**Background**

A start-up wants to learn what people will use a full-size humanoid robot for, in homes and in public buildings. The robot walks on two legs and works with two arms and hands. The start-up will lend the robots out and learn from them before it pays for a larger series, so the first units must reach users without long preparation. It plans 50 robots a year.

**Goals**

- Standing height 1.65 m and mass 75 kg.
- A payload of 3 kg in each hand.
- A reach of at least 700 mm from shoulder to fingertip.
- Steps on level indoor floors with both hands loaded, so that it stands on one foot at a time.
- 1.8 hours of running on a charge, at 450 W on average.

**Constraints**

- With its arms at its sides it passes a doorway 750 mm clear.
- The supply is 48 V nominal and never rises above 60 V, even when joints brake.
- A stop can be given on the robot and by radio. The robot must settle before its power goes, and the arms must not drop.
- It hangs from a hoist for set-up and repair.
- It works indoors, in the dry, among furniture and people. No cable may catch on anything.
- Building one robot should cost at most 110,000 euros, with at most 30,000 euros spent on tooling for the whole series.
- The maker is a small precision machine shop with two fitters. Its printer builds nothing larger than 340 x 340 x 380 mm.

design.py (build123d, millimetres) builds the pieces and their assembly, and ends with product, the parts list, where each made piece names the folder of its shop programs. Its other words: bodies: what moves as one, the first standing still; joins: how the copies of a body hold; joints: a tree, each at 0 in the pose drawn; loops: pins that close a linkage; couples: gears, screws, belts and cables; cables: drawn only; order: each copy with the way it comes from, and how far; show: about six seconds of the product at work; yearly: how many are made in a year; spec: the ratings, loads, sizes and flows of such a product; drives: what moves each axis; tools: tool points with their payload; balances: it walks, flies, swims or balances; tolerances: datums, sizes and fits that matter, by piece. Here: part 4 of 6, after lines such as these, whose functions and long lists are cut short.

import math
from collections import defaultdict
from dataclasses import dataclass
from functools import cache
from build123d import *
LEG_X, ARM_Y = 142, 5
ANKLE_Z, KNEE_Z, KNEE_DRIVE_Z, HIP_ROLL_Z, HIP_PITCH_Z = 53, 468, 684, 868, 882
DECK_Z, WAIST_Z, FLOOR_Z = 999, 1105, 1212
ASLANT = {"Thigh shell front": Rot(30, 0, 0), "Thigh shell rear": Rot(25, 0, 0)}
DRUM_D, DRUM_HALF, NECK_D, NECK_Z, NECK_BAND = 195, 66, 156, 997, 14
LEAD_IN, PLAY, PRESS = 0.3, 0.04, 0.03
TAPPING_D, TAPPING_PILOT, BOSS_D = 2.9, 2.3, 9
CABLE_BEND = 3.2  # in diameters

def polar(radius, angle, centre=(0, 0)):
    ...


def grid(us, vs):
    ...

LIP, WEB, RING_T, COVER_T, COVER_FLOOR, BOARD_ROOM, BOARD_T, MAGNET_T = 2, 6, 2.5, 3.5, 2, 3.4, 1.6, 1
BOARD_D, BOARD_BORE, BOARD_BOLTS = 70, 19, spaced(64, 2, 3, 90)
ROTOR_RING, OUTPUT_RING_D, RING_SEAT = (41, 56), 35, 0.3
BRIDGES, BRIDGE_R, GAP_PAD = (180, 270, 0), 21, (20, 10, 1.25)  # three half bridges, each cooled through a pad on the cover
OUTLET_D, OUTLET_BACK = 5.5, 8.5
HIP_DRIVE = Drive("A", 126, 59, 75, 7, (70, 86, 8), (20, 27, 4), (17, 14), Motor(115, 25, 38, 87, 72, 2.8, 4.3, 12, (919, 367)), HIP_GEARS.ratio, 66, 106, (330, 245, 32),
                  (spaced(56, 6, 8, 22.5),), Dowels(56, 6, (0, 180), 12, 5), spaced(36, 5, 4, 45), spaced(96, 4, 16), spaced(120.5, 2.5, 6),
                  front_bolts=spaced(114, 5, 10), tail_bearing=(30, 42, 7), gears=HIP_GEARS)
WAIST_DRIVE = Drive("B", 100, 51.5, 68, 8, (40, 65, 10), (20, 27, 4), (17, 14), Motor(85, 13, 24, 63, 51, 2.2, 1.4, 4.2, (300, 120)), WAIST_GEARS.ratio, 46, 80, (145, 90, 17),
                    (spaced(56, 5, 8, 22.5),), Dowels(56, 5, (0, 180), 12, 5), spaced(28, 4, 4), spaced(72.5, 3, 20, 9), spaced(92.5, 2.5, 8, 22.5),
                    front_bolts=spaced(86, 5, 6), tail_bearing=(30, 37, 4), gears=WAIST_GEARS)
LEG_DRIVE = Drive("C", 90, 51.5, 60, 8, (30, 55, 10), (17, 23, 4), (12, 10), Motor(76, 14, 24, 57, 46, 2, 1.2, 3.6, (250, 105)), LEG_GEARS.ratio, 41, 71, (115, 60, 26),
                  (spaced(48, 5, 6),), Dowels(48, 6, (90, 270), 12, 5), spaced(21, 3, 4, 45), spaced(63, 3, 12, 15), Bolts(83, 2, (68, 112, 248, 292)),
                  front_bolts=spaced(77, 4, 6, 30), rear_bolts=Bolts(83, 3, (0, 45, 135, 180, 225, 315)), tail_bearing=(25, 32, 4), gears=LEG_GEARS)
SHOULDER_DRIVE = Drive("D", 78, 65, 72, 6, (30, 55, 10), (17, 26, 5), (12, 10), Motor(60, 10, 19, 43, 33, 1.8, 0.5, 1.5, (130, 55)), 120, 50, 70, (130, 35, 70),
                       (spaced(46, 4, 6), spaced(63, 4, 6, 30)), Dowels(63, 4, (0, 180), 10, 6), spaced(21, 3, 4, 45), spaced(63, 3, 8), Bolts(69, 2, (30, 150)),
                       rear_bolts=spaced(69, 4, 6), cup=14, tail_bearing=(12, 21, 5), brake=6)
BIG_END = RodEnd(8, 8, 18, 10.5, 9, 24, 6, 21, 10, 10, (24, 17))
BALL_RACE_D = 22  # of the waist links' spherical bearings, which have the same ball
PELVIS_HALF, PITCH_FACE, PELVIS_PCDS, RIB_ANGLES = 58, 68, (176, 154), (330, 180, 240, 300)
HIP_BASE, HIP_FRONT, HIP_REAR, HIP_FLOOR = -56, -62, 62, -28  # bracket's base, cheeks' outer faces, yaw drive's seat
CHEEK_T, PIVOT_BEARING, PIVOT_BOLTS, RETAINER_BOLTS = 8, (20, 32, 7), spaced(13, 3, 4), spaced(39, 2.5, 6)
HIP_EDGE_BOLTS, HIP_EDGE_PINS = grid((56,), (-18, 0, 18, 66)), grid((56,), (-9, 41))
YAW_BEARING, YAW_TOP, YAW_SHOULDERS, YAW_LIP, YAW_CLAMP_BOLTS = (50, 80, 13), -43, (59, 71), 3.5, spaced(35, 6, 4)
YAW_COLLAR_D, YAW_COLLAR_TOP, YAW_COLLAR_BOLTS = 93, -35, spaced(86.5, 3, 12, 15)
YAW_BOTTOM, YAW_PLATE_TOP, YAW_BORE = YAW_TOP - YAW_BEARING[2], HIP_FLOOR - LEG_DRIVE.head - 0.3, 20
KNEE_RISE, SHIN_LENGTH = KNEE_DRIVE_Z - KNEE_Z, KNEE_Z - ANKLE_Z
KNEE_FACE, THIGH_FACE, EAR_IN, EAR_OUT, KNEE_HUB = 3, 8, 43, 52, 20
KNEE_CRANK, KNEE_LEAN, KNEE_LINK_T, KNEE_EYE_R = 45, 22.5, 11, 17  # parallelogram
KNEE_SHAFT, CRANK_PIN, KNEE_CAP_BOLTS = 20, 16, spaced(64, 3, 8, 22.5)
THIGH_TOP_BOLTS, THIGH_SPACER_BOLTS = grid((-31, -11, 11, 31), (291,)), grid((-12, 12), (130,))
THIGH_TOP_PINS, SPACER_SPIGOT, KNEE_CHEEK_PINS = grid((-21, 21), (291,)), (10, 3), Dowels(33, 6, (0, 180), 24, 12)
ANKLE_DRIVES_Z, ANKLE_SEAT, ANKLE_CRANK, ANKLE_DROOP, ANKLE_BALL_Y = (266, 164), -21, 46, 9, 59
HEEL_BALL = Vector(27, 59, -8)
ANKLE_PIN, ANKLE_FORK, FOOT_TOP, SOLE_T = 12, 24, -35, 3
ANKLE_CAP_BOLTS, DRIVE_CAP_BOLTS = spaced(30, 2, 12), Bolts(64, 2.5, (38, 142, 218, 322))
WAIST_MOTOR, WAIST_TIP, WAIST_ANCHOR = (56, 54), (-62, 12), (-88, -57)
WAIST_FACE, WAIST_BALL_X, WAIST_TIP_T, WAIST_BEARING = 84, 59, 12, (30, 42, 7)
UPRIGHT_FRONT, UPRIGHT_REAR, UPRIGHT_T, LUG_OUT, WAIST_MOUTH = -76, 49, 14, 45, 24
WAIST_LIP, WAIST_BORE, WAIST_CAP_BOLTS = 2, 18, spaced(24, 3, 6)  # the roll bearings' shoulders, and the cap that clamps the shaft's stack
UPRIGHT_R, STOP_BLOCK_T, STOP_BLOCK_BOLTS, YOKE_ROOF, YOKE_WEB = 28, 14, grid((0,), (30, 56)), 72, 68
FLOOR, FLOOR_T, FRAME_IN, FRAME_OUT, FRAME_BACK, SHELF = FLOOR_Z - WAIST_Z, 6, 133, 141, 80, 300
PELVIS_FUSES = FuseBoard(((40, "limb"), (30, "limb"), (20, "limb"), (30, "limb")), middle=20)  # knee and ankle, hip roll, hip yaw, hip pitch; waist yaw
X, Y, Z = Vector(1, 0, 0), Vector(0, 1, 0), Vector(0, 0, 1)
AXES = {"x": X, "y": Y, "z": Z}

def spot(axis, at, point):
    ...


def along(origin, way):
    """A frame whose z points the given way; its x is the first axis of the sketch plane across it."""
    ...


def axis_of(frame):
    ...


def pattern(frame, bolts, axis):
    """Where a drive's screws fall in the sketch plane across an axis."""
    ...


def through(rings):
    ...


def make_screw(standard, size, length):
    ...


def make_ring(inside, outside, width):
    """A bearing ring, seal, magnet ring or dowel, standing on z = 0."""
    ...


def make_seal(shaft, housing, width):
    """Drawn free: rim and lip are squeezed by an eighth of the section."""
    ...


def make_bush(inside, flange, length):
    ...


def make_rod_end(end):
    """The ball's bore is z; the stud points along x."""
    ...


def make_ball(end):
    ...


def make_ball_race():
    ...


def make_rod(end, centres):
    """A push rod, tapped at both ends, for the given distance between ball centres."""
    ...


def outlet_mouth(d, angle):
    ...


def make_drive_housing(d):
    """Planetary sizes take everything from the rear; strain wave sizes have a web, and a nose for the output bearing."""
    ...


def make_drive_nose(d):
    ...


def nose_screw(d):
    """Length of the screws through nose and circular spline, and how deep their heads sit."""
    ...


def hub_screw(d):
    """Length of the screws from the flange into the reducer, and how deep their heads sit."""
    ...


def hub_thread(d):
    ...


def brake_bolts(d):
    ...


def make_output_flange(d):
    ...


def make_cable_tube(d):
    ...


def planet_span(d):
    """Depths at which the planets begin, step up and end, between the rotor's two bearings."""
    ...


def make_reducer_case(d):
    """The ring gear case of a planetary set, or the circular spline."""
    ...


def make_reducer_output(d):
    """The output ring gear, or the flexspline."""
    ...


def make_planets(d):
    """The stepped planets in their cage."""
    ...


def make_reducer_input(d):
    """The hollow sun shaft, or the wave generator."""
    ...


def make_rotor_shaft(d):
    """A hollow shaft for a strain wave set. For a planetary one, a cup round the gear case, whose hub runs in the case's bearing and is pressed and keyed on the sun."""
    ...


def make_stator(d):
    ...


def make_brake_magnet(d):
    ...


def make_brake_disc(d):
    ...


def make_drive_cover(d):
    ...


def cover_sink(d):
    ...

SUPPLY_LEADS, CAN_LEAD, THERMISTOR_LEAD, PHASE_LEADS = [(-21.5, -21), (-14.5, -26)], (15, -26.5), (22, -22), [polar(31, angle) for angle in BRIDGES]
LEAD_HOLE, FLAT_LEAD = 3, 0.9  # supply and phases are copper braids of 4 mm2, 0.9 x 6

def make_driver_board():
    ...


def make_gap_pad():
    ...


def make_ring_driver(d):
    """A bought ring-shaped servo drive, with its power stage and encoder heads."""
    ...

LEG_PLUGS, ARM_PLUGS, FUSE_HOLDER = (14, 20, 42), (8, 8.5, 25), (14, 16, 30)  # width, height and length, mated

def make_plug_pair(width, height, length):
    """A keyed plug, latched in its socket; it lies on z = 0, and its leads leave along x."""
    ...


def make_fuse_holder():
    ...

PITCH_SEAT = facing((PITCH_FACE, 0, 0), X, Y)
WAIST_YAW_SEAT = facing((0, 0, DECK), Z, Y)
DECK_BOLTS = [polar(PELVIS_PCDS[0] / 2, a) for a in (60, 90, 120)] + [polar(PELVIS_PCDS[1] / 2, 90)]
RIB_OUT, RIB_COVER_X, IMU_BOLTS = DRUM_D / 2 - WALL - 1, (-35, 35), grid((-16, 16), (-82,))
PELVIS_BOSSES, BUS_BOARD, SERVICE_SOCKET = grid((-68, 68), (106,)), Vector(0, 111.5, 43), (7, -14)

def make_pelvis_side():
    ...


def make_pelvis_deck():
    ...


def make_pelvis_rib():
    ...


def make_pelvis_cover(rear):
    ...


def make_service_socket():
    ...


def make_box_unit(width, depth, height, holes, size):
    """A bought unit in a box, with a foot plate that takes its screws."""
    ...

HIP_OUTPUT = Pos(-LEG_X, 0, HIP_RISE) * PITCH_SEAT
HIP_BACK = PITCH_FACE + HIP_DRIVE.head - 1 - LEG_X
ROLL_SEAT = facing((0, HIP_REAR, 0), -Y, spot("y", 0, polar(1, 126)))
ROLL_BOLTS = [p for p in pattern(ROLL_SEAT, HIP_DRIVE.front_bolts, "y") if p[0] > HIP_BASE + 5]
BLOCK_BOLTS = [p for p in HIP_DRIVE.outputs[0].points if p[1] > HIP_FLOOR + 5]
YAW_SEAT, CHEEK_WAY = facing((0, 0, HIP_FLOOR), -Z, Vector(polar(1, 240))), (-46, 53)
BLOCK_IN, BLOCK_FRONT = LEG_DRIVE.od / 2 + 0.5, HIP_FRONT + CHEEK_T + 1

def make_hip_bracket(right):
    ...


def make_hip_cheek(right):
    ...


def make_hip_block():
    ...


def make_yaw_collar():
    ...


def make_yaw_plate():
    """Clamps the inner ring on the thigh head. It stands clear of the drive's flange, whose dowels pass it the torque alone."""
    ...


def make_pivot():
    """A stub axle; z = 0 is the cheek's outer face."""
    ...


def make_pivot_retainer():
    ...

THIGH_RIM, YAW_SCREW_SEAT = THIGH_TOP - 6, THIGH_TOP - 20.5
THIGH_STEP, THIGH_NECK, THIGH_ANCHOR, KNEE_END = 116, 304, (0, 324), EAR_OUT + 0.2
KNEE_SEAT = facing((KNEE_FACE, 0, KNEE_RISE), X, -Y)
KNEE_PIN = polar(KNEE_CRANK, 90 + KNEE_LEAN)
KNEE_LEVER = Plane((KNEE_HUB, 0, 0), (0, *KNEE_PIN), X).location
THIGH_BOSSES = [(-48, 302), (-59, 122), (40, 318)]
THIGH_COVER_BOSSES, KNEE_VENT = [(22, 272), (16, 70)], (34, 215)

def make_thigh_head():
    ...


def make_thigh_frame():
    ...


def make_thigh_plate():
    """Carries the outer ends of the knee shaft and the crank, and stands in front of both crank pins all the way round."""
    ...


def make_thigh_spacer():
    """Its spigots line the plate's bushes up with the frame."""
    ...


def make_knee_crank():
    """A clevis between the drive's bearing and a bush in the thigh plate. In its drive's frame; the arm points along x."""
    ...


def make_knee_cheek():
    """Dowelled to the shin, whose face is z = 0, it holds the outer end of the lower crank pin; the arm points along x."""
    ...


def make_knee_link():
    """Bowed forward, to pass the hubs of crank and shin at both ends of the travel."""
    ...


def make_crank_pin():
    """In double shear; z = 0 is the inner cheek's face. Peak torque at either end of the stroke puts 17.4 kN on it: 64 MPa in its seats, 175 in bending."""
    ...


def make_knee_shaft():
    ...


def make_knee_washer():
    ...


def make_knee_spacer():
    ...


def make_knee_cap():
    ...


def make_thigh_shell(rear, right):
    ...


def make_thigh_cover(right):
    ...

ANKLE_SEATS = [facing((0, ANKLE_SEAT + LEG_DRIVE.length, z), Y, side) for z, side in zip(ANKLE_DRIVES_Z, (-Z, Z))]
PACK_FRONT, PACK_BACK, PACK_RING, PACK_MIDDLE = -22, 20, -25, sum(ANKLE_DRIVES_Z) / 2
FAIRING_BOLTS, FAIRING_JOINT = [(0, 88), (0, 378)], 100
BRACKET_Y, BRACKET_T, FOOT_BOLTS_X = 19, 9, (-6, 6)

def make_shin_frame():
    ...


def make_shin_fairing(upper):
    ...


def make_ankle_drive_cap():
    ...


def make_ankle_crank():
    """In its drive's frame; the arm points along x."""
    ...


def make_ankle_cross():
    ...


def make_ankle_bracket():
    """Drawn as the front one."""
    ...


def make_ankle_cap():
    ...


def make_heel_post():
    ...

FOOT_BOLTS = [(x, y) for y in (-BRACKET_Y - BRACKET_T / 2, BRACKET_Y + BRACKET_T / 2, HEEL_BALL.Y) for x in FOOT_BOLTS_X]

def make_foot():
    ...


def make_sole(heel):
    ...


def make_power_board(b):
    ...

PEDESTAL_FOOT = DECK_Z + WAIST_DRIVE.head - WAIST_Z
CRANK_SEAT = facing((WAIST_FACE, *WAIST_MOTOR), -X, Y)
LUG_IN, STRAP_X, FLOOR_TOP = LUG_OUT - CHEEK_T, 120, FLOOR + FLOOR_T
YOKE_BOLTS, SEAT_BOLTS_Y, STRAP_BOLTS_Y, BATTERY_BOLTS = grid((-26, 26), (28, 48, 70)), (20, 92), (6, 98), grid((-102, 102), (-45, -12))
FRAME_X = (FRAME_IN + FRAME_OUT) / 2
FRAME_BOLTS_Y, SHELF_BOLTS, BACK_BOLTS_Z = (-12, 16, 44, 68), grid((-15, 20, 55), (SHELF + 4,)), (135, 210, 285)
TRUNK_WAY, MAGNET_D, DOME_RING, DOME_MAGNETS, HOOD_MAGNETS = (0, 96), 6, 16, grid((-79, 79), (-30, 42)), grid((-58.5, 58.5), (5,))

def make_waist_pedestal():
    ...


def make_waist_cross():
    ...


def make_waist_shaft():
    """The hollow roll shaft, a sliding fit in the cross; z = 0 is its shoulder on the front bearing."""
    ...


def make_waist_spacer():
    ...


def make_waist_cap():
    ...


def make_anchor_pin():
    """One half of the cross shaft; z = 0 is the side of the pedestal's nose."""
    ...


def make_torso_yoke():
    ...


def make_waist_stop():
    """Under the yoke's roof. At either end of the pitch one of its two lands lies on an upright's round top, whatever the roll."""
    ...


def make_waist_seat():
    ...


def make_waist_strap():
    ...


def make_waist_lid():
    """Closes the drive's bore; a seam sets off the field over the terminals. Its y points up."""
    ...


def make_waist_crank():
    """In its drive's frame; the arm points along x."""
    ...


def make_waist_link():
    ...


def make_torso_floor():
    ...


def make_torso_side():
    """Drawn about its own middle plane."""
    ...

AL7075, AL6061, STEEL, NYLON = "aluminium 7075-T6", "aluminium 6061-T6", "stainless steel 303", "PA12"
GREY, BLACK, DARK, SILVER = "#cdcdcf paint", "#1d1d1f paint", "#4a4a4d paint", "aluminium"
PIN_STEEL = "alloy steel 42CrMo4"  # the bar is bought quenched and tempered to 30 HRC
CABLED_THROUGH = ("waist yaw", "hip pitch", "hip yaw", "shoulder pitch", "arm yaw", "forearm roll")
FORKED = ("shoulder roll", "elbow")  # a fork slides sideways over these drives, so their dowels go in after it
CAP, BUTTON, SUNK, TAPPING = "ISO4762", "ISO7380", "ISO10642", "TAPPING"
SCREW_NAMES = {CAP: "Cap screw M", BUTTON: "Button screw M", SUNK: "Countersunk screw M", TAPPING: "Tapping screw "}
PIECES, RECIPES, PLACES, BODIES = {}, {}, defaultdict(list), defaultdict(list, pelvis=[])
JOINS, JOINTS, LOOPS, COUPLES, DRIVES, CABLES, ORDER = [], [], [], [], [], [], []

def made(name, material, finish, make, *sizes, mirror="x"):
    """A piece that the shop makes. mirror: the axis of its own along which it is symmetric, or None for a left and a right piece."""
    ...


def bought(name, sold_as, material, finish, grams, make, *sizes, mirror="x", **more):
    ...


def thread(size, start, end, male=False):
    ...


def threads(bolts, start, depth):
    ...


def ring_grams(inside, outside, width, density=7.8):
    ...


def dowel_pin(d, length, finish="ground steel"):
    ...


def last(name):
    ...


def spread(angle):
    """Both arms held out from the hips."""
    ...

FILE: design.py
class Fitter:
    """Puts pieces together step by step. Everything is given for the left side; the right side's fitter mirrors it."""

    def __init__(self, side="", steps=ORDER):
        self.side, self.sign, self.steps = side, -1 if side == "right" else 1, steps

    def named(self, name):
        return name if name in ("pelvis", "torso", "waist pedestal", "waist cross") else f"{self.side} {name}".strip()

    def point(self, p):
        p = Vector(p)
        return [round(self.sign * p.X, 4), round(p.Y, 4), round(p.Z, 4)]

    def place(self, piece, at, body):
        name, entry, make, sizes, mirror_axis = piece
        upright = ASLANT.get(name, Pos()).inverse()
        if mirror_axis is None:
            name, sizes = f"{name} {self.side}", (*sizes, self.sign < 0)
        PIECES[name] = entry if "bought" in entry else {"folder": name.lower().replace(" ", "_"), **entry}
        RECIPES[name] = make, sizes
        if self.sign < 0:
            origin, x, z = (Vector(-v.X, v.Y, v.Z) for v in (at.position, at.x_axis.direction, axis_of(at)))
            at = Plane(origin, x if mirror_axis in ("y", "z") else -x, -z if mirror_axis == "z" else z).location
        PLACES[name].append(at * upright)
        BODIES[self.named(body)].append(f"{name}-{len(PLACES[name])}")
        return BODIES[self.named(body)][-1]

    def step(self, put, way=None, travel=100):
        self.steps.append({"put": put, "from": self.point(way), "travel": travel} if self.steps else {"put": put})

    def fit(self, piece, at, body, way=None, travel=100, **joins):
        copy = self.place(piece, at, body)
        self.step([copy], way, travel)
        self.join(copy, **joins)
        return copy

    def join(self, copy, **joins):
        JOINS.extend([copy, other, kind] for kind, other in joins.items())

    def aside(self):
        return Fitter(self.side, [])

    def bring(self, name, bench, way=None, travel=100):
        name = f"{self.side} {name}".strip()
        self.steps.append({"group": name, "steps": bench.steps})
        self.steps.append({"put": ["@" + name], "from": self.point(way), "travel": travel} if len(self.steps) > 1 else {"put": ["@" + name]})

    def screws(self, standard, size, length, frame, points, body, axis="z", at=0, way=1, room=8):
        """Screws whose heads bear at the given place along an axis of the frame, and come from the given way."""
        sold_as = f"{standard} {'' if standard == TAPPING else 'M'}{size:g}x{length:g}"
        piece = f"{SCREW_NAMES[standard]}{size:g}x{length:g}", {"bought": sold_as, "finish": "zinc steel"}, make_screw, (standard, size, length), "x"
        places = [frame * along(spot(axis, at, point), AXES[axis] * way) for point in points]
        self.step([self.place(piece, place, body) for place in places], axis_of(places[0]), length + room)

    def bearing(self, sizes, at, outer_body, inner_body, way, housing=None, kind="Ball bearing", travel=70):
        """Both rings of a sealed bearing that stands on the frame's z = 0; gives the inner ring and the outer."""
        inside, outside, width = sizes
        label, rings = f"{inside}x{outside}x{width}", []
        for word, a, b, body in (("inner", inside, 0.6 * inside + 0.4 * outside, inner_body), ("outer", 0.6 * inside + 0.4 * outside + 0.2, outside, outer_body)):
            rings.append(self.place(bought(f"{kind} {label} {word} ring", f"sealed {kind.lower()} {inside} x {outside} x {width}", "bearing steel", "ground steel", ring_grams(a, b, width, 6.5), make_ring, a, b, width), at, body))
        self.step(rings, way, travel)
        if housing:
            self.join(rings[1], press=housing)  # seats and journals are drawn at the bearing's size; their tolerance and a retaining compound make them tight
        return rings

    def bush(self, sizes, at, body, housing):
        inside, flange, length = sizes
        piece = bought(f"Flanged bush {inside}x{length}", f"flanged PTFE-lined bush {inside} x {inside + 2} x {length + 1}", "phosphor bronze", "bronze", ring_grams(inside, inside + 2, length + 3), make_bush, *sizes)
        return self.fit(piece, at, body, axis_of(at), length + 2, press=housing)

    def dowel(self, d, length, at, body, way, hub):
        return self.fit(dowel_pin(d, length), at, body, way, length + 15, press=hub)

    def dowels(self, pins, face, body, hub):
        """A circle of dowels in the frame's z = 0; those of the black shoulders are blackened."""
        piece = dowel_pin(pins.size, pins.length, "blackened steel" if pins is SHOULDER_DRIVE.pins else "ground steel")
        placed = [self.place(piece, face * Pos(*point, pins.proud - pins.length), body) for point in pins.points]
        self.step(placed, axis_of(face), pins.length + 10)
        for dowel in placed:
            self.join(dowel, press=hub)

    def plugs(self, sizes, at, body, holder, way=None):
        """The plug of a drive's lead in the harness's socket, which is stuck to the link. Their crimped contacts click in after the cables are threaded."""
        leg = sizes is LEG_PLUGS
        sold_as = "Mega-Fit 2 x 3, 23 A a contact, two for each pole" if leg else "Micro-Fit+ 2 x 2, 13 A a contact"
        piece = bought(f"{'Leg' if leg else 'Arm'} plug and socket", f"keyed latching wire-to-wire connector, {sold_as}", "PBT-GF30", "black plastic", 14 if leg else 2.5, make_plug_pair, *sizes, mirror="y")
        self.fit(piece, at, body, way or axis_of(at), 40, glue=holder)

    def sleeve(self, inside, hole, length, at, body, wall):
        """A ribbed rubber bush that keeps a cable off the edge of a hole; it stands on the frame's z = 0."""
        piece = bought(f"Grommet {hole:g}x{length:g}", f"ribbed cable grommet {inside:g} x {hole:g} x {length:g}", "rubber NBR", "light grey rubber", ring_grams(inside, hole + 0.3, length, 1.3), make_ring, inside, hole + 0.3, length)
        self.fit(piece, at, body, axis_of(at), length + 5, press=wall)

    def magnets(self, thickness, places, holders):
        """Discs that are bonded into pockets whose floors are the frames' z = 0."""
        piece = f"Magnet {MAGNET_D}x{thickness}", {"bought": f"MAGNET {MAGNET_D}x{thickness}"}, make_ring, (0, MAGNET_D, thickness), "x"
        discs = [self.place(piece, at, "torso") for at in places]
        self.step(discs, axis_of(places[0]), 6)
        for magnet, holder in zip(discs, holders):
            self.join(magnet, glue=holder)
        return discs

    def hinge(self, name, on, moves, at, axis, span=None, after=None):
        """The axis is mirrored as a rotation is, so that both sides share their ranges. after: where other limbs stand to be out of the way."""
        JOINTS.append({"name": self.named(name), "type": "hinge", "on": self.named(on), "moves": self.named(moves), "at": self.point(at), "axis": self.point(axis * self.sign), **({"range": list(span)} if span else {})})
        if after:
            JOINTS[-1]["after"] = after

    def driven(self, name, motor, rated, peak, speed, other=None, brake=False):
        """rated is at most motor torque x ratio x efficiency (planetary 0.82 to 0.88, strain wave 0.7) x the linkage's advantage as posed; the driver limits the peak."""
        # At waist, ankle and wrist two motors share two axes; each is listed under one of them, with the pair's rating
        DRIVES.append({"joint": self.named(name), "by": motor, "rated": rated, "peak": peak, "speed": round(math.degrees(speed)), "brake": brake, **({"with": self.named(other)} if other else {})})

    def cable(self, d, *way):
        """The way is a body's name, then corners that move with it, and so on; each corner is rounded to the cable's least radius."""
        corners, through = [], []
        for item in way:
            if isinstance(item, str):
                body = self.named(item)
            else:
                corners.append((body, Vector(item)))
        runs = [(b - a).normalized() for (_, a), (_, b) in zip(corners, corners[1:])]
        for (body, corner), before, after in zip(corners, runs[:1] + runs, runs + runs[-1:]):
            reach = CABLE_BEND * d * math.tan(math.radians(before.get_angle(after)) / 2)
            ends = [(corner, before)] if before is after else [(corner - before * reach, before), (corner + after * reach, after)]
            through += [[body, self.point(at), self.point(heading)] for at, heading in ends]
        CABLES.append({"d": d, "finish": "light grey rubber", "through": through})

    def pair(self, apart, body, *way):
        """A lead and its return, side by side."""
        for s in (1, -1):
            self.cable(CORES[0.5], body, *(Vector(point) + apart * s for point in way))

    def loom(self, d, *way):
        """48 V, 0 V and a CAN pair, laced together; a list in the way gives each of the three its own point."""
        corners = [item if isinstance(item, list) else [Vector(item)] for item in way if not isinstance(item, str)]
        middles = [points[len(points) // 2] for points in corners]
        runs = [(b - a).normalized() for a, b in zip(middles, middles[1:])]
        side, strands = corners[0][-1] - middles[0] if len(corners[0]) > 1 else X + Y + Z, []
        for points, middle, before, after in zip(corners, middles, runs[:1] + runs, runs + runs[-1:]):
            heading = (before + after).normalized()
            side = (side - heading * side.dot(heading)).normalized()
            strands.append(points if len(points) > 1 else [middle + side * u + heading.cross(side) * v for u, v in (polar(0.6 * d, angle) for angle in (210, 90, 330))])
        for strand in map(iter, zip(*strands)):
            self.cable(d, *(item if isinstance(item, str) else next(strand) for item in way))

    def leads(self, d, frame, body):
        """Flat leads inside a drive: 48 V, 0 V and CAN from the grommets to the driver, three phases and a thermistor to the windings, and the brake's pair.
        They are soldered with the lid off: those of the windings lie in a loop, and the others are drawn back through their grommets as it closes."""
        m, mouth, front = d.motor, d.od / 2 + 0.5, 0.6 - d.board_at
        sunk = m.gap_d > BOARD_D  # the largest motor's windings stand round its driver, so the leads pass behind them
        lane, coil_end = -d.board_at - BOARD_T - 0.6 if sunk else front, -d.stack_at - (m.stack + m.length + FLAT_LEAD) / 2

        def lead(*points):
            self.cable(FLAT_LEAD, body, *((frame * Pos(self.sign * x, y, z)).position for x, y, z in points))

        if d.cup:
            for x in (-0.7, 0.7):
                lead((x, -mouth, OUTLET_BACK - d.length), (x, 1.5 - m.od / 2, lane + 0.4))
            for angle in (160, 180, 200):
                lead((*polar(m.coil_r - 2, angle), lane), (*polar(m.coil_r, angle), coil_end))
        else:
            for (x, y), angle in zip([*SUPPLY_LEADS, CAN_LEAD], d.outlet_turns):
                inward = [(mouth, OUTLET_BACK - d.length), (m.od / 2 + 1.5, front + 0.8), *([(m.od / 2 - 2.6, lane)] if sunk else []), (35, lane)]
                lead(*((*polar(r, angle - 90), z) for r, z in inward), (-x, y, lane))
            for x, y in [*PHASE_LEADS, THERMISTOR_LEAD]:
                angle, loop = math.degrees(math.atan2(y, -x)), max(m.coil_r, 36.5)
                lead((-x, y, lane), *((*polar(loop, angle - turn_by), lane) for turn_by in (12, 35)), (*polar(m.coil_r, angle - 60), coil_end))
        if d.brake:
            coil = -d.web_at - WEB - 1.2
            lead((m.gap_d / 2 + 0.5, 0, coil), (m.coil_r, 0, coil), (m.coil_r, 0, -d.board_at))

    def module(self, d, frame, joint, fixed, output, way, clock=0, travel=100):
        """Builds one drive on the bench and brings it in; gives its stator and rotor."""
        bench, out, rotor, key, m = self.aside(), axis_of(frame), f"{joint} rotor", d.key, d.motor
        turned = frame * Rot(0, 0, clock)

        def deep(depth):
            return frame * Pos(0, 0, -depth)

        reducer = f"{'short-cup strain wave' if d.cup else 'hollow 3K planetary'} reducer set {d.ring_d:g}, {d.ratio:g} to 1"
        motor = f"frameless torque motor {m.od:g} x {m.stack:g}, bore {m.bore:g}, 48 V, {m.torque:g} N m, peak {m.peak:g} N m{'' if d.cup else ', with thermistor'}"
        words = ("Circular spline", "Flexspline", "Wave generator") if d.cup else ("Ring gear case", "Output ring gear", "Sun shaft")
        case, carrier, sun = (bought(f"{word} {key}", reducer, "alloy steel", "steel", grams, make, d) for word, grams, make in zip(words, d.gear_grams, (make_reducer_case, make_reducer_output, make_reducer_input)))
        carrier[1]["threads"] = threads(d.hub_bolts, -d.hub_at, -hub_thread(d))
        finish = DARK if d is HIP_DRIVE else SILVER
        housing_piece = made(f"Drive housing {key}", AL6061, finish, make_drive_housing, d)

        # output end: bearing, seal and flange with its cable tube
        nose = bench.fit(made(f"Drive nose {key}", AL6061, finish, make_drive_nose, d) if d.cup else housing_piece, frame, fixed)
        race = bench.bearing(d.bearing, deep(d.gear_at), fixed, output, -out, nose, "Crossed roller bearing")[0]
        bench.fit(bought(f"Output seal {d.shoulder_d}", f"shaft seal {d.shoulder_d} x {d.lip_d} x 1.6", "rubber NBR", "black rubber", ring_grams(d.shoulder_d, d.lip_d, 1.6, 2.5), make_seal, d.shoulder_d, d.lip_d, 1.6), deep(1.6), fixed, out, press=nose)
        spindle = bench.aside()
        flange = spindle.fit(made(f"Output flange {key}", AL7075, SILVER, make_output_flange, d), turned, output, press=race)
        tube = spindle.fit(made(f"Cable tube {key}", "stainless steel 304", "steel", make_cable_tube, d), turned, output, -out, glue=flange)

        # rotor on its shaft
        armature = bench.aside()
        shaft = armature.fit(made(f"Rotor shaft {key}", AL7075, SILVER, make_rotor_shaft, d), frame, rotor)
        magnets = armature.fit(bought(f"Rotor {key}", motor, "steel ring with neodymium magnets", "nickel", m.grams[1], make_ring, m.bore, m.gap_d - 1.2, d.rotor_end - d.rotor_at), deep(d.rotor_end), rotor, out, glue=shaft)
        stator_piece = bought(f"Stator {key}", motor, "laminated steel, potted copper", "copper", m.grams[0], make_stator, d)

        if d.cup:
            back = bench.aside()
            housing = back.fit(housing_piece, frame, fixed)
            back.join(shaft, press=back.bearing(d.rotor_bearing, deep(d.web_at + d.rotor_bearing[2]), fixed, rotor, out, housing)[0])
            if d.brake:
                brake = f"slim spring-applied brake {m.torque:g} N m, 24 V, {m.gap_d + 1:g} x {d.brake:g}"
                back.fit(bought(f"Brake magnet {key}", brake, "steel", "blackened steel", ring_grams(22, m.gap_d, 5), make_brake_magnet, d, threads=threads(brake_bolts(d), -d.web_at - WEB, -3.5)), frame, fixed, -out)
                back.screws(CAP, 2, 6, frame, brake_bolts(d).points, fixed, at=-d.web_at - 2.5)
                armature.fit(bought(f"Brake disc {key}", brake, "steel", "steel", ring_grams(18, m.gap_d, 1.2), make_brake_disc, d), frame, rotor, out, press=shaft)
            stator = back.fit(stator_piece, frame, fixed, -out, glue=housing)
            back.bring(f"{joint} armature", armature, -out)
            back.fit(sun, frame, rotor, out, press=shaft)
            back.fit(carrier, turned, output, out)
            back.fit(case, frame, fixed, out)
            bench.bring(f"{joint} motor", back, -out)
            bench.screws(CAP, d.ring_bolts.size, nose_screw(d)[0], frame, d.ring_bolts.points, fixed, at=-nose_screw(d)[1])
        else:
            housing, gears, shell, (start, step, end), g = nose, bench.aside(), bench.aside(), planet_span(d), d.gears
            hub = gears.fit(carrier, turned, output)
            sun_shaft = gears.fit(sun, frame, rotor, -out, press=gears.bearing(d.rotor_bearing, deep(start), output, rotor, -out, hub)[0])
            grams = round(g.planets * sum(ring_grams(0, g.module * teeth, step - start) for teeth in (g.small, g.large)))
            gears.fit(bought(f"Planets {key}", reducer, "alloy steel", "ground steel", grams, make_planets, d), turned, output, -out)
            ring = shell.fit(case, frame, fixed)
            shell.join(shaft, press=shell.bearing(d.tail_bearing, deep(end + d.tail_bearing[2]), fixed, rotor, out, ring)[0])
            gears.bring(f"{joint} gear case", shell, -out)
            bench.bring(f"{joint} gears", gears, -out)
            bench.screws(BUTTON, d.ring_bolts.size, 8, frame, d.ring_bolts.points, fixed, at=-d.gear_at - RING_T, way=-1)
            stator = bench.fit(stator_piece, frame, fixed, -out, glue=housing)
            bench.bring(f"{joint} armature", armature, -out)
            bench.join(shaft, press=sun_shaft)
        bench.bring(f"{joint} spindle", spindle, out)
        bench.screws(CAP, d.hub_bolts.size, hub_screw(d)[0], turned, d.hub_bolts.points, output, at=d.head - hub_screw(d)[1])
        floor = d.hub_at + hub_thread(d)  # four dowels carry the torque from the reducer into the flange
        pins = [bench.place(dowel_pin(d.hub_pins.size, 2 * round(hub_thread(d) + 2)), turned * Pos(*point, -floor), output) for point in d.hub_pins.points]
        bench.step(pins, out, 35)
        for dowel in pins:
            bench.join(dowel, press=flange)
            bench.join(dowel, glue=last(carrier[0]))
        if joint not in FORKED:
            bench.dowels(d.pins, turned * Pos(0, 0, d.head), output, flange)
        if joint == "forearm roll":
            bench.dowels(d.front_pins, frame, fixed, nose)
        if joint in CABLED_THROUGH:
            bench.sleeve(d.tube[1], d.tube[0], d.head, frame, output, flange)
        if d.cup:
            bench.join(tube, press=bench.bearing(d.tail_bearing, deep(d.hub_end - 0.5), rotor, output, -out, shaft)[0])

        # encoder rings, then the cover with its driver
        inner = d.tail_bearing[1]
        rings = ((inner + 2, inner + 8, 0), (d.tube[0] + PLAY, inner, 0.6)) if d.cup else ((*ROTOR_RING, RING_SEAT), (d.tube[0] + PLAY, OUTPUT_RING_D, RING_SEAT))
        for word, (a, b, gap), body, hub in zip(("Rotor", "Output"), rings, (rotor, output), (shaft, tube)):
            piece = bought(f"{word} encoder ring {a:.0f}x{b:g}", f"two-track nonius magnetic encoder ring {a:.0f} x {b:g} x 1, absolute", "bonded ferrite on steel", "black plastic", ring_grams(a, b, MAGNET_T, 5), make_ring, a, b, MAGNET_T)
            bench.fit(piece, deep(d.hub_end + gap + MAGNET_T), body, -out, glue=hub)
        for angle in d.outlet_turns:
            bench.sleeve(3.5, OUTLET_D, 3.5, frame * outlet_mouth(d, angle) * Pos(0, 0, -3.5), fixed, housing)
        lid = bench.aside()
        cover = lid.fit(made(f"Drive cover {key}", AL6061, finish, make_drive_cover, d), frame, fixed)
        if not d.cup:
            gap_pad = bought("Gap pad", "self-adhesive thermal gap pad {} x {} x {}, 6 W/mK".format(*GAP_PAD), "silicone", "light grey rubber", 0.8, make_gap_pad)
            pads = [lid.place(gap_pad, deep(d.length - COVER_FLOOR) * Rot(0, 0, angle - 90) * Pos(0, BRIDGE_R, 0), fixed) for angle in BRIDGES]
            lid.step(pads, out, 15)
            for copy in pads:
                lid.join(copy, glue=cover)
        ring_driver = bought(f"Ring driver {key}", f"ring servo drive {m.od - 1:g}, 48 V 10 A, CAN, two encoder heads, brake output", "FR4", "green", round(m.od / 3), make_ring_driver, d)
        lid.fit(ring_driver if d.cup else made("Driver board", "FR4", "green", make_driver_board), deep(d.board_at) * Rot(0, 180, 0), fixed, out)
        lid.screws(CAP, 2, 6, frame, d.board_bolts.points, fixed, at=-d.board_at)
        bench.bring(f"{joint} lid", lid, -out)
        bench.screws(CAP if d.cover_bolts.size == 2 else BUTTON, d.cover_bolts.size, 6 if cover_sink(d) else 8, frame, d.cover_bolts.points, fixed, at=cover_sink(d) - d.length, way=-1)
        self.bring(f"{joint} drive", bench, way, travel)
        self.leads(d, frame, fixed)

        self.hinge(rotor, fixed, rotor, frame.position, Vector(self.point(next(j["axis"] for j in JOINTS if j["name"] == self.named(joint)))) * self.sign)
        COUPLES.append({"follows": self.named(rotor), "drive": self.named(joint), "ratio": -d.ratio if d.cup else d.ratio, "between": [f"{p[0]}-{len(PLACES[p[0]])}" for p in (sun, carrier)], "unit": True})
        return [stator, magnets]

    def ball_screw(self, end, body, centre, bolt):
        length = (25 if "pedestal" in body else 30) if end is BIG_END else 14 if "crank" in body else 16
        self.screws(BUTTON, end.bolt, length, along(centre, bolt), [(0, 0)], body, at=end.half, room=8 if end is BIG_END else 6)

    def ball_link(self, name, bench, end, ends, way):
        """Brings in a link between two balls and screws the first on; ends: body, centre, and the way the screw comes from."""
        self.bring(f"{name} set", bench, way)
        self.ball_screw(end, *ends[0])
        JOINTS.append({"name": self.named(name), "type": "ball", "on": self.named(ends[0][0]), "moves": self.named(name), "at": self.point(ends[0][1]), "axis": self.point(ends[0][2])})
        LOOPS.append({"type": "ball", "between": [self.named(name), self.named(ends[1][0])], "at": self.point(ends[1][1]), "axis": self.point(ends[1][2])})

    def push_rod(self, name, piece_name, end, *ends):
        bench, line = self.aside(), ends[1][1] - ends[0][1]
        sold_as = f"male rod end M{end.thread:g} with jam nut, bore {end.bolt:g}, 35 degrees of tilt"
        bench.fit(made(piece_name, STEEL, "steel", make_rod, end, line.length), along(ends[0][1] + line.normalized() * end.shoulder, line), name)
        for (body, centre, bolt), inward in zip(ends, (line.normalized(), -line.normalized())):
            stud = thread(end.thread, (end.shoulder, 0, 0), (end.shoulder + end.stud, 0, 0), male=True)
            eye = bench.place(bought(f"Rod end M{end.thread:g}", sold_as, "zinc steel", "zinc steel", end.grams[0], make_rod_end, end, mirror="z", threads=[stud]), Plane(centre, inward, bolt - inward * bolt.dot(inward)).location, name)
            ball = bench.place(bought(f"Rod end ball M{end.thread:g}", sold_as, "bearing steel", "chrome", end.grams[1], make_ball, end), along(centre, bolt), body)
            bench.step([eye, ball], -inward, 30)
        self.ball_link(name, bench, end, ends, Y)
        self.ball_screw(end, *ends[1])

    def pivot(self, at, cheek_body, hub_body, cheek):
        """A bearing in a cheek, and the stub axle that is screwed to the hub behind it."""
        race = self.bearing(PIVOT_BEARING, at * Pos(0, 0, -PIVOT_BEARING[2]), cheek_body, hub_body, axis_of(at), cheek, travel=20)[0]
        self.fit(made("Pivot", STEEL, SILVER, make_pivot), at, hub_body, axis_of(at), 20, press=race)
        self.screws(BUTTON, 3, 20, at, PIVOT_BOLTS.points, hub_body, at=4)


PELVIS, HIP, KNEE, ANKLE = Pos(0, 0, HIP_PITCH_Z), Pos(LEG_X, 0, HIP_ROLL_Z), Pos(LEG_X, 0, KNEE_Z), Pos(LEG_X, 0, ANKLE_Z)


def fit_pelvis(f):
    f.hinge("waist yaw", "pelvis", "waist pedestal", (0, 0, DECK_Z), Z, (-90, 90), spread(20))
    f.fit(made("Pelvis deck", AL7075, SILVER, make_pelvis_deck), PELVIS, "pelvis")
    f.driven("waist yaw", f.module(WAIST_DRIVE, PELVIS * WAIST_YAW_SEAT, "waist yaw", "pelvis", "waist pedestal", -Z), 75, 100, 6)
    f.screws(SUNK, 5, 12, PELVIS * WAIST_YAW_SEAT, WAIST_DRIVE.front_bolts.points, "pelvis", at=5)
    for side in ("left", "right"):
        g = Fitter(side)
        g.hinge("hip pitch", "pelvis", "hip bracket", (PELVIS * PITCH_SEAT).position, X, (-90, 90), spread(20))
        plate = g.aside()
        plate.fit(made("Pelvis side", AL7075, SILVER, make_pelvis_side, mirror="y"), PELVIS, "pelvis")
        g.driven("hip pitch", plate.module(HIP_DRIVE, PELVIS * PITCH_SEAT, "hip pitch", "pelvis", "hip bracket", -X), 108, 300, 10)
        plate.screws(SUNK, 5, 12, PELVIS * PITCH_SEAT, HIP_DRIVE.front_bolts.points, "pelvis", at=5)
        g.bring("pelvis side", plate, X)
        g.screws(CAP, 4, 10, PELVIS, DECK_BOLTS, "pelvis", "x", DRUM_HALF - 4.2)
        if side == "left":
            f.step([f.place(made("Pelvis rib", AL7075, BLACK, make_pelvis_rib), PELVIS * Rot(angle, 0, 0), "pelvis") for angle in RIB_ANGLES], -X, 140)
        g.screws(CAP, 4, 10, PELVIS, [polar(pcd / 2, angle) for pcd in PELVIS_PCDS for angle in RIB_ANGLES], "pelvis", "x", DRUM_HALF - 4.2)
    f.fit(bought("Inertial unit", "six-axis inertial measuring unit, 12 V 0.5 W, CAN", "aluminium", "blackened steel", 25, make_box_unit, 24, 22, 12, tuple((u, 0) for u, _ in IMU_BOLTS), 3), PELVIS * Pos(0, IMU_BOLTS[0][1], 5), "pelvis", -Y)
    f.screws(CAP, 3, 8, PELVIS, IMU_BOLTS, "pelvis", at=7)
    for rear, word in enumerate(("front", "rear")):
        bench = f.aside()
        bench.fit(made(f"Pelvis cover {word}", NYLON, GREY, make_pelvis_cover, rear), PELVIS, "pelvis")
        if rear:
            at = PELVIS * along(BUS_BOARD, -Y)
            bench.fit(made("Pelvis board", "FR4", "green", make_power_board, PELVIS_FUSES), at, "pelvis", -Y, 130)
            bench.screws(TAPPING, TAPPING_D, 9.5, at, PELVIS_FUSES.holes, "pelvis", at=BOARD_T)
        else:
            at, neck = PELVIS * Pos(*SERVICE_SOCKET, -DRUM_D / 2), {"d": 12, "pitch": 1, "from": [0, 0, 0]}
            bench.fit(bought("Service socket", "M12 panel socket, 12 V and CAN", "nickel brass", DARK, 18, make_service_socket, threads=[{"male": True, **neck, "to": [0, 0, 12]}]), at, "pelvis", -Z)
            bench.fit(bought("Service socket nut", "ring nut M12 x 1", "nickel brass", "nickel", 4, make_ring, 12, 17, 4, threads=[{"male": False, **neck, "to": [0, 0, 4]}]), at * Pos(0, 0, 7), "pelvis", Z, 240)
        f.bring(f"pelvis {word}", bench, Y if rear else -Y, 130)
        f.screws(BUTTON, 3, 8, PELVIS * Rot(RIB_ANGLES[2 + rear], 0, 0), grid(RIB_COVER_X, (0,)), "pelvis", "y", RIB_OUT + 3)
    f.screws(TAPPING, TAPPING_D, 9.5, PELVIS, PELVIS_BOSSES, "pelvis", "y", 3)


def fit_hip(f):
    f.hinge("hip roll", "hip bracket", "hip block", HIP.position, -Y, (-7, 45), spread(60))  # further in, the thigh meets the pelvis drum
    f.hinge("hip yaw", "hip block", "thigh", HIP.position, Z, (-45, 45), spread(20))
    roll = f.aside()
    cheek = roll.fit(made("Hip cheek", AL7075, GREY, make_hip_cheek, mirror=None), HIP, "hip bracket")
    for point in HIP_EDGE_PINS:
        roll.dowel(4, 12, HIP * along((HIP_BASE + 6, *point), -X), "hip bracket", -X, cheek)
    roll.sleeve(13.5, 16, 12, HIP * along(spot("y", HIP_REAR, CHEEK_WAY), -Y), "hip bracket", cheek)
    f.driven("hip roll", roll.module(HIP_DRIVE, HIP * ROLL_SEAT, "hip roll", "hip bracket", "hip block", Y, clock=-36), 108, 200, 10)
    roll.screws(CAP, 5, 12, HIP, ROLL_BOLTS, "hip bracket", "y", HIP_REAR - 5.5, -1)
    roll.fit(made("Hip block", AL7075, GREY, make_hip_block), HIP, "hip block", -Y)
    roll.screws(CAP, 6, 12, HIP, BLOCK_BOLTS, "hip block", "y", BLOCK_IN + 6.2, -1)
    bracket = roll.fit(made("Hip bracket", AL7075, GREY, make_hip_bracket, mirror=None), HIP, "hip bracket", -X, 130)
    roll.screws(CAP, 5, 12, HIP, HIP_EDGE_BOLTS, "hip bracket", "x", HIP_BACK + 6.2, -1)
    front = HIP * along((0, HIP_FRONT, 0), -Y)
    roll.pivot(front, "hip bracket", "hip block", bracket)
    roll.fit(made("Pivot retainer", AL6061, GREY, make_pivot_retainer), front, "hip bracket", -Y)
    roll.screws(BUTTON, RETAINER_BOLTS.size, 8, front, RETAINER_BOLTS.points, "hip bracket", at=3)
    f.bring("hip", roll, X)
    f.screws(CAP, 6, 14, HIP, pattern(HIP_OUTPUT, HIP_DRIVE.outputs[0], "x"), "hip bracket", "x", HIP_BASE - 6.2)
    f.driven("hip yaw", f.module(LEG_DRIVE, HIP * YAW_SEAT, "hip yaw", "hip block", "thigh", Z, clock=105), 33, 100, 10)
    f.screws(BUTTON, 3, 10, HIP * YAW_SEAT, LEG_DRIVE.rear_bolts.points, "hip block", at=-LEG_DRIVE.length, way=-1)
    f.screws(SUNK, 4, 14, HIP * YAW_SEAT, LEG_DRIVE.front_bolts.points, "hip block", at=HIP_FLOOR - YAW_COLLAR_TOP)
    plate = f.fit(made("Yaw plate", PIN_STEEL, "nickel", make_yaw_plate), HIP, "thigh", -Z)
    pins = dowel_pin(LEG_DRIVE.pins.size, LEG_DRIVE.pins.length)[0]
    for back in (0, 1):
        f.join(plate, press=f"{pins}-{len(PLACES[pins]) - back}")
    bench = f.aside()
    collar = bench.fit(made("Yaw collar", AL7075, GREY, make_yaw_collar), HIP, "hip block")
    race = bench.bearing(YAW_BEARING, HIP * Pos(0, 0, YAW_BOTTOM), "hip block", "thigh", Z, collar, "Crossed roller bearing")[0]
    f.bring("yaw bearing", bench, -Z)
    f.screws(BUTTON, YAW_COLLAR_BOLTS.size, 30, HIP, YAW_COLLAR_BOLTS.points, "hip block", at=YAW_BOTTOM - YAW_LIP, way=-1)
    f.fit(made("Thigh head", AL7075, SILVER, make_thigh_head, mirror="y"), KNEE, "thigh", -Z, press=race)
    f.screws(CAP, YAW_CLAMP_BOLTS.size, 40, KNEE, YAW_CLAMP_BOLTS.points, "thigh", at=YAW_SCREW_SEAT, way=-1)


def fit_shin(f):
    f.hinge("ankle pitch", "shin", "ankle cross", ANKLE.position, X, (-25, 50))
    f.hinge("ankle roll", "ankle cross", "foot", ANKLE.position, Y, (-25, 25))
    frame = f.fit(made("Shin frame", AL7075, BLACK, make_shin_frame), ANKLE, "shin")
    for s in (1, -1):
        f.bush((ANKLE_PIN, 19, 9), ANKLE * along((s * ANKLE_FORK, 0, 0), X * -s), "shin", frame)
    cross = f.fit(made("Ankle cross", STEEL, "steel", make_ankle_cross), ANKLE, "ankle cross", -Z)
    f.dowel(ANKLE_PIN, 70, ANKLE * along((-35, 0, 0), X), "ankle cross", X, cross)
    foot = f.aside()
    plate = foot.fit(made("Foot", AL7075, "#9a9a9c paint", make_foot), ANKLE, "foot")
    for heel, word in enumerate(("Toe", "Heel")):
        foot.fit(made(f"{word} sole", "rubber NR", "dark grey rubber", make_sole, heel), Pos(LEG_X, 0, 0), "foot", -Z, glue=plate)
    for turn_by in (0, 180):
        at = ANKLE * Rot(0, 0, turn_by)
        foot.bush((ANKLE_PIN - 2, 18, 8), at * along((0, -BRACKET_Y, 0), Y), "foot", foot.fit(made("Ankle bracket", AL7075, SILVER, make_ankle_bracket), at, "foot", Z))
    foot.screws(CAP, 5, 16, ANKLE, FOOT_BOLTS[:4], "foot", at=SOLE_T - ANKLE_Z + 8.5, way=-1)
    f.bring("foot set", foot, -Z)
    for way in (Y, -Y):
        f.dowel(ANKLE_PIN - 2, 20, ANKLE * along(way * 7, way), "ankle cross", way, cross)
    f.fit(made("Heel post", AL7075, SILVER, make_heel_post), ANKLE, "foot", Y)
    f.screws(CAP, 5, 16, ANKLE, FOOT_BOLTS[4:], "foot", at=SOLE_T - ANKLE_Z + 8.5, way=-1)
    front = ANKLE * along((0, -BRACKET_Y - BRACKET_T, 0), -Y)
    f.fit(made("Ankle cap", AL6061, SILVER, make_ankle_cap), front, "foot", -Y, 30)
    f.screws(CAP, 2, 6, front, ANKLE_CAP_BOLTS.points, "foot", at=2.5)
    rods = []
    for at, word, s, (joint, other, rated, peak) in zip(ANKLE_SEATS, ("upper", "lower"), (1, -1), (("ankle pitch", "ankle roll", 60, 120), ("ankle roll", "ankle pitch", 35, 60))):
        at, crank = ANKLE * at, f"{word} ankle crank"
        f.hinge(crank, "shin", crank, at.position, Y)
        f.driven(joint, f.module(LEG_DRIVE, at, crank, "shin", crank, Y, clock=180 + ANKLE_DROOP * s), rated, peak, 8, other)
        f.screws(BUTTON, 3, 14, ANKLE, pattern(ANKLE.inverse() * at, LEG_DRIVE.rear_bolts, "y"), "shin", "y", PACK_RING, -1)
        lid = along((LEG_X, PACK_RING, at.position.Z), -Y)
        f.fit(made("Ankle drive cap", AL6061, BLACK, make_ankle_drive_cap), lid, "shin", -Y)
        f.screws(BUTTON, DRIVE_CAP_BOLTS.size, 10, lid, DRIVE_CAP_BOLTS.points, "shin", at=6.5)
        arm = at * Rot(0, 0, 180 + ANKLE_DROOP * s)
        f.fit(made("Ankle crank", AL7075, SILVER, make_ankle_crank, mirror="y"), arm, crank, Y)
        f.screws(SUNK, 5, 12, arm, LEG_DRIVE.outputs[0].points, crank, at=LEG_DRIVE.head + 5)
        tip = (arm * Pos(ANKLE_CRANK, 0, ANKLE_BALL_Y - at.position.Y)).position
        rods.append((f"{word} ankle rod", f"Ankle rod {'long' if s > 0 else 'short'}", BIG_END, (crank, tip, Y), ("foot", ANKLE.position + Vector(s * HEEL_BALL.X, HEEL_BALL.Y, HEEL_BALL.Z), X * s)))
    for rod in rods:
        f.push_rod(*rod)
    for at in ANKLE_PLUGS:
        f.plugs(LEG_PLUGS, at, "shin", frame)
    return frame

def fit_leg(f):
    fit_hip(f)
    f.hinge("knee", "thigh", "shin", KNEE.position, X, (0, 135))
    at, low_pin = KNEE * KNEE_SEAT, KNEE * Pos(KNEE_HUB, *KNEE_PIN)
    high_pin = low_pin * Pos(0, 0, KNEE_RISE)
    f.hinge("knee crank", "thigh", "knee crank", at.position, X)
    f.hinge("knee link", "knee crank", "knee link", high_pin.position + X * 6, X)
    LOOPS.append({"between": [f.named("knee link"), f.named("shin")], "at": f.point(low_pin.position + X * 6), "axis": [1, 0, 0]})
    leg = f.aside()
    frame = leg.fit(made("Thigh frame", AL7075, SILVER, make_thigh_frame, mirror="y"), KNEE, "thigh")
    f.driven("knee", leg.module(HIP_DRIVE, at, "knee crank", "thigh", "knee crank", -X, 180 + KNEE_LEAN), 108, 300, 12)
    leg.screws(SUNK, 5, 12, at, HIP_DRIVE.front_bolts.points, "thigh", at=5)
    arm = at * Rot(0, 0, 180 + KNEE_LEAN)
    crank = leg.fit(made("Knee crank", AL7075, SILVER, make_knee_crank, mirror="y"), arm, "knee crank", X)
    leg.screws(CAP, 6, 12, arm, HIP_DRIVE.outputs[0].points, "knee crank", at=KNEE_HUB - KNEE_FACE - 6.2)
    leg.plugs(LEG_PLUGS, KNEE_PLUG, "thigh", frame)
    leg.fit(bought("Ankle fuse", "in-line holder with blade fuse 20 A 58 V", "PA6", "black plastic", 8, make_fuse_holder), ANKLE_FUSE, "thigh", -Z, 40, glue=frame)
    leg.bush((KNEE_SHAFT, 30, 8), KNEE * along((-EAR_IN, 0, 0), X), "thigh", frame)
    leg.fit(made("Knee spacer", AL6061, SILVER, make_knee_spacer), KNEE * along((-KNEE_HUB, 0, 0), -X), "shin", X)
    shin = f.aside()
    lever = fit_shin(shin)
    shin.dowels(KNEE_CHEEK_PINS, KNEE * KNEE_LEVER, "shin", lever)
    cheek = shin.fit(made("Knee cheek", AL7075, SILVER, make_knee_cheek, mirror="y"), KNEE * KNEE_LEVER, "shin", X)
    leg.bring("lower leg", shin, -Z)
    link = f.aside()
    bar = link.fit(made("Knee link", AL7075, SILVER, make_knee_link), low_pin * Pos(1 + KNEE_LINK_T / 2, 0, 0), "knee link")
    for pin in (low_pin, high_pin):
        for face, way in ((1, -X), (1 + KNEE_LINK_T, X)):
            link.bush((CRANK_PIN, 24, 5), pin * along((face, 0, 0), way), "knee link", bar)
    leg.bring("knee link set", link, -Y)
    for pin, body, hubs in ((low_pin, "shin", (lever, cheek)), (high_pin, "knee crank", (crank,))):
        copy = leg.fit(made("Crank pin", PIN_STEEL, "nickel", make_crank_pin), pin * along((0, 0, 0), X), body, X)
        for hub in hubs:
            leg.join(copy, press=hub)
    leg.step([leg.place(made("Thigh spacer", AL6061, SILVER, make_thigh_spacer), KNEE * along((THIGH_FACE, *point), X), "thigh") for point in THIGH_SPACER_BOLTS], X)
    outer = f.aside()
    plate = outer.fit(made("Thigh plate", AL7075, SILVER, make_thigh_plate, mirror="y"), KNEE, "thigh")
    for z in (0, KNEE_RISE):
        outer.bush((KNEE_SHAFT, 30, 8), KNEE * along((EAR_IN, 0, z), -X), "thigh", plate)
    leg.bring("thigh plate set", outer, X)
    leg.screws(SUNK, 6, 60, KNEE, THIGH_SPACER_BOLTS, "thigh", "x", EAR_OUT)
    leg.fit(made("Knee shaft", PIN_STEEL, "nickel", make_knee_shaft), KNEE * along((0, 0, 0), X), "shin", X, 130)
    inner, end = KNEE * along((-EAR_OUT, 0, 0), -X), KNEE * along((-KNEE_END, 0, 0), -X)
    leg.fit(made("Knee washer", STEEL, "steel", make_knee_washer), end, "shin", -X)
    leg.screws(SUNK, 6, 16, end, [(0, 0)], "shin", at=5)
    leg.fit(made("Knee cap", AL6061, SILVER, make_knee_cap), inner, "thigh", -X)
    leg.screws(CAP, 3, 10, inner, KNEE_CAP_BOLTS.points, "thigh", at=4)
    fairing = f.aside()
    blade = fairing.fit(made("Shin fairing", NYLON, GREY, make_shin_fairing, True), ANKLE, "shin")
    fairing.fit(made("Ankle fairing", NYLON, GREY, make_shin_fairing, False), ANKLE, "shin", -Z, glue=blade)
    leg.bring("fairing", fairing, -Y)
    leg.screws(TAPPING, TAPPING_D, 9.5, ANKLE, FAIRING_BOLTS, "shin", "y", PACK_FRONT + 3)
    f.bring("leg", leg, -Z)
    for point in THIGH_TOP_PINS:
        f.dowel(5, 24, KNEE * along((THIGH_FACE + 8, *point), -X), "thigh", -X, last("Thigh head"))
    f.screws(CAP, 6, 20, KNEE, THIGH_TOP_BOLTS, "thigh", "x", -2, -1)
    f.screws(SUNK, 6, 20, KNEE, THIGH_TOP_BOLTS[1:3], "thigh", "x", EAR_OUT)


def fit_thigh_shells(f):
    rear = f.aside()
    rear.fit(made("Thigh shell rear", NYLON, GREY, make_thigh_shell, True, mirror=None), KNEE, "thigh")
    rear.fit(made("Thigh cover", NYLON, GREY, make_thigh_cover, mirror=None), KNEE, "thigh", X)
    rear.screws(TAPPING, TAPPING_D, 9.5, KNEE, THIGH_COVER_BOSSES, "thigh", "x", 58, -1)
    f.bring("thigh back", rear, Y, 200)
    f.screws(BUTTON, 3, 8, KNEE, [THIGH_ANCHOR], "thigh", "y", 36)
    f.fit(made("Thigh shell front", NYLON, GREY, make_thigh_shell, False, mirror=None), KNEE, "thigh", -Y, 130)
    f.screws(TAPPING, TAPPING_D, 9.5, KNEE, THIGH_BOSSES, "thigh", "y", 3)


WAIST = Pos(0, 0, WAIST_Z)


def fit_waist(f):
    f.hinge("waist roll", "waist pedestal", "waist cross", WAIST.position, Y, (-20, 20), spread(30))
    f.hinge("waist pitch", "waist cross", "torso", WAIST.position, X, (-15, 40))
    pedestal = f.fit(made("Waist pedestal", AL7075, SILVER, make_waist_pedestal), WAIST, "waist pedestal", Z)
    f.screws(CAP, 5, 18, WAIST, WAIST_DRIVE.outputs[0].points, "waist pedestal", at=PEDESTAL_FOOT + 11)
    f.fit(made("Waist cross", AL7075, SILVER, make_waist_cross), WAIST, "waist cross", Z)
    front, rear = (WAIST * along((0, y, 0), way) for y, way in ((UPRIGHT_FRONT + UPRIGHT_T, -Y), (UPRIGHT_REAR - UPRIGHT_T, Y)))
    races, outside = [], Pos(0, 0, WAIST_LIP + WAIST_BEARING[2])
    for at in (front, rear):
        f.fit(made("Waist spacer", STEEL, "steel", make_waist_spacer), at, "waist cross", axis_of(at))
        races.append(f.bearing(WAIST_BEARING, at * Pos(0, 0, WAIST_LIP), "waist pedestal", "waist cross", axis_of(at), pedestal)[0])
    shaft = f.fit(made("Waist shaft", AL7075, SILVER, make_waist_shaft), front * outside, "waist cross", -Y, 140)
    for race in races:
        f.join(shaft, press=race)
    f.fit(bought("Blanking plug", f"ribbed blanking plug {WAIST_BORE} x 5", "rubber NBR", "light grey rubber", 1.7, make_ring, 0, WAIST_BORE + 0.3, 5), front * outside * Pos(0, 0, -WAIST_MOUTH - 5), "waist cross", -Y, 50, press=shaft)
    f.fit(made("Waist cap", AL7075, SILVER, make_waist_cap), rear * outside, "waist cross", Y)
    f.screws(CAP, WAIST_CAP_BOLTS.size, 10, rear * outside, WAIST_CAP_BOLTS.points, "waist cross", at=3)
    bench = f.aside()
    yoke = bench.fit(made("Torso yoke", AL7075, SILVER, make_torso_yoke), WAIST, "torso")
    bench.fit(made("Waist stop", AL7075, SILVER, make_waist_stop), WAIST, "torso", -Z)
    bench.screws(CAP, 6, 40, WAIST, STOP_BLOCK_BOLTS, "torso", at=YOKE_ROOF + 28)
    f.bring("yoke set", bench, Z)
    sides = [Fitter("left"), Fitter("right")]
    for g in sides:
        g.pivot(WAIST * along((LUG_OUT, 0, 0), X), "torso", "waist cross", yoke)
    floor = f.fit(made("Torso floor", AL6061, DARK, make_torso_floor), WAIST, "torso", Z)
    f.sleeve(13.5, 16, FLOOR_T, WAIST * Pos(*TRUNK_WAY, FLOOR), "torso", floor)
    f.screws(SUNK, 6, 16, WAIST, YOKE_BOLTS, "torso", at=FLOOR_TOP)
    for g in sides:
        g.fit(made("Torso side", AL6061, SILVER, make_torso_side), WAIST * Pos(FRAME_X, 0, 0), "torso", Z)
        g.screws(SUNK, 4, 14, WAIST, grid((FRAME_X,), FRAME_BOLTS_Y), "torso", at=FLOOR, way=-1)
    tip, anchor = (WAIST.position + Vector(WAIST_BALL_X, *p) for p in (WAIST_TIP, WAIST_ANCHOR))
    at = WAIST * CRANK_SEAT
    reach = (at.inverse() * Pos(tip)).position
    clock = math.degrees(math.atan2(reach.Y, reach.X))
    for g, (joint, other, rated, peak) in zip(sides, (("waist pitch", "waist roll", 97, 150), ("waist roll", "waist pitch", 75, 120))):
        g.fit(made("Anchor pin", PIN_STEEL, "nickel", make_anchor_pin), WAIST * along((36, *WAIST_ANCHOR), X), "waist pedestal", X, press=pedestal)
        g.hinge("waist crank", "torso", "waist crank", at.position, X)
        bench = g.aside()
        bench.fit(made("Waist seat", AL7075, SILVER, make_waist_seat, mirror="y"), Pos(at.position), "torso")
        f.driven(joint, bench.module(WAIST_DRIVE, at, "waist crank", "torso", "waist crank", X, clock), rated, peak, 4, other)
        bench.screws(SUNK, 5, 12, at, WAIST_DRIVE.front_bolts.points, "torso", at=6)
        bench.fit(made("Waist crank", AL7075, SILVER, make_waist_crank, mirror="y"), at * Rot(0, 0, clock), "waist crank", -X)
        bench.screws(CAP, 5, 10, at * Rot(0, 0, clock), WAIST_DRIVE.outputs[0].points, "waist crank", at=WAIST_DRIVE.head + 3)
        bench.fit(made("Waist strap", AL6061, SILVER, make_waist_strap), WAIST * Pos(STRAP_X, 0, 0), "torso", X)
        bench.fit(made("Waist drive lid", NYLON, GREY, make_waist_lid), along(at.position + X * WAIST_DRIVE.length, X), "torso", X, glue=last("Drive cover B"))
        motor, bench, sold_as = bench, g.aside(), f"spherical plain bearing {BIG_END.bolt} x {BALL_RACE_D} x {BIG_END.width}, necked ball, 35 degrees of tilt"
        link = bench.fit(made("Waist link", AL7075, SILVER, make_waist_link, mirror="z"), Plane(tip, anchor - tip, X).location, "waist link")
        ends = (("waist crank", tip, -X), ("waist pedestal", anchor, X))
        for body, centre, _ in ends:
            race = bench.place(bought("Spherical bearing race", sold_as, "bearing steel", "steel", 7, make_ball_race), along(centre, X), "waist link")
            bench.step([race, bench.place(bought("Spherical bearing ball", sold_as, "bearing steel", "chrome", BIG_END.grams[1], make_ball, BIG_END), along(centre, X), body)], X)
            bench.join(race, press=link)
        motor.ball_link("waist link", bench, BIG_END, ends, -X)
        g.bring("waist motor", motor, X)
        g.screws(SUNK, 5, 12, WAIST, grid((WAIST_FACE - 7,), SEAT_BOLTS_Y) + grid((STRAP_X,), STRAP_BOLTS_Y), "torso", at=FLOOR_TOP)
        g.ball_screw(BIG_END, *ends[1])
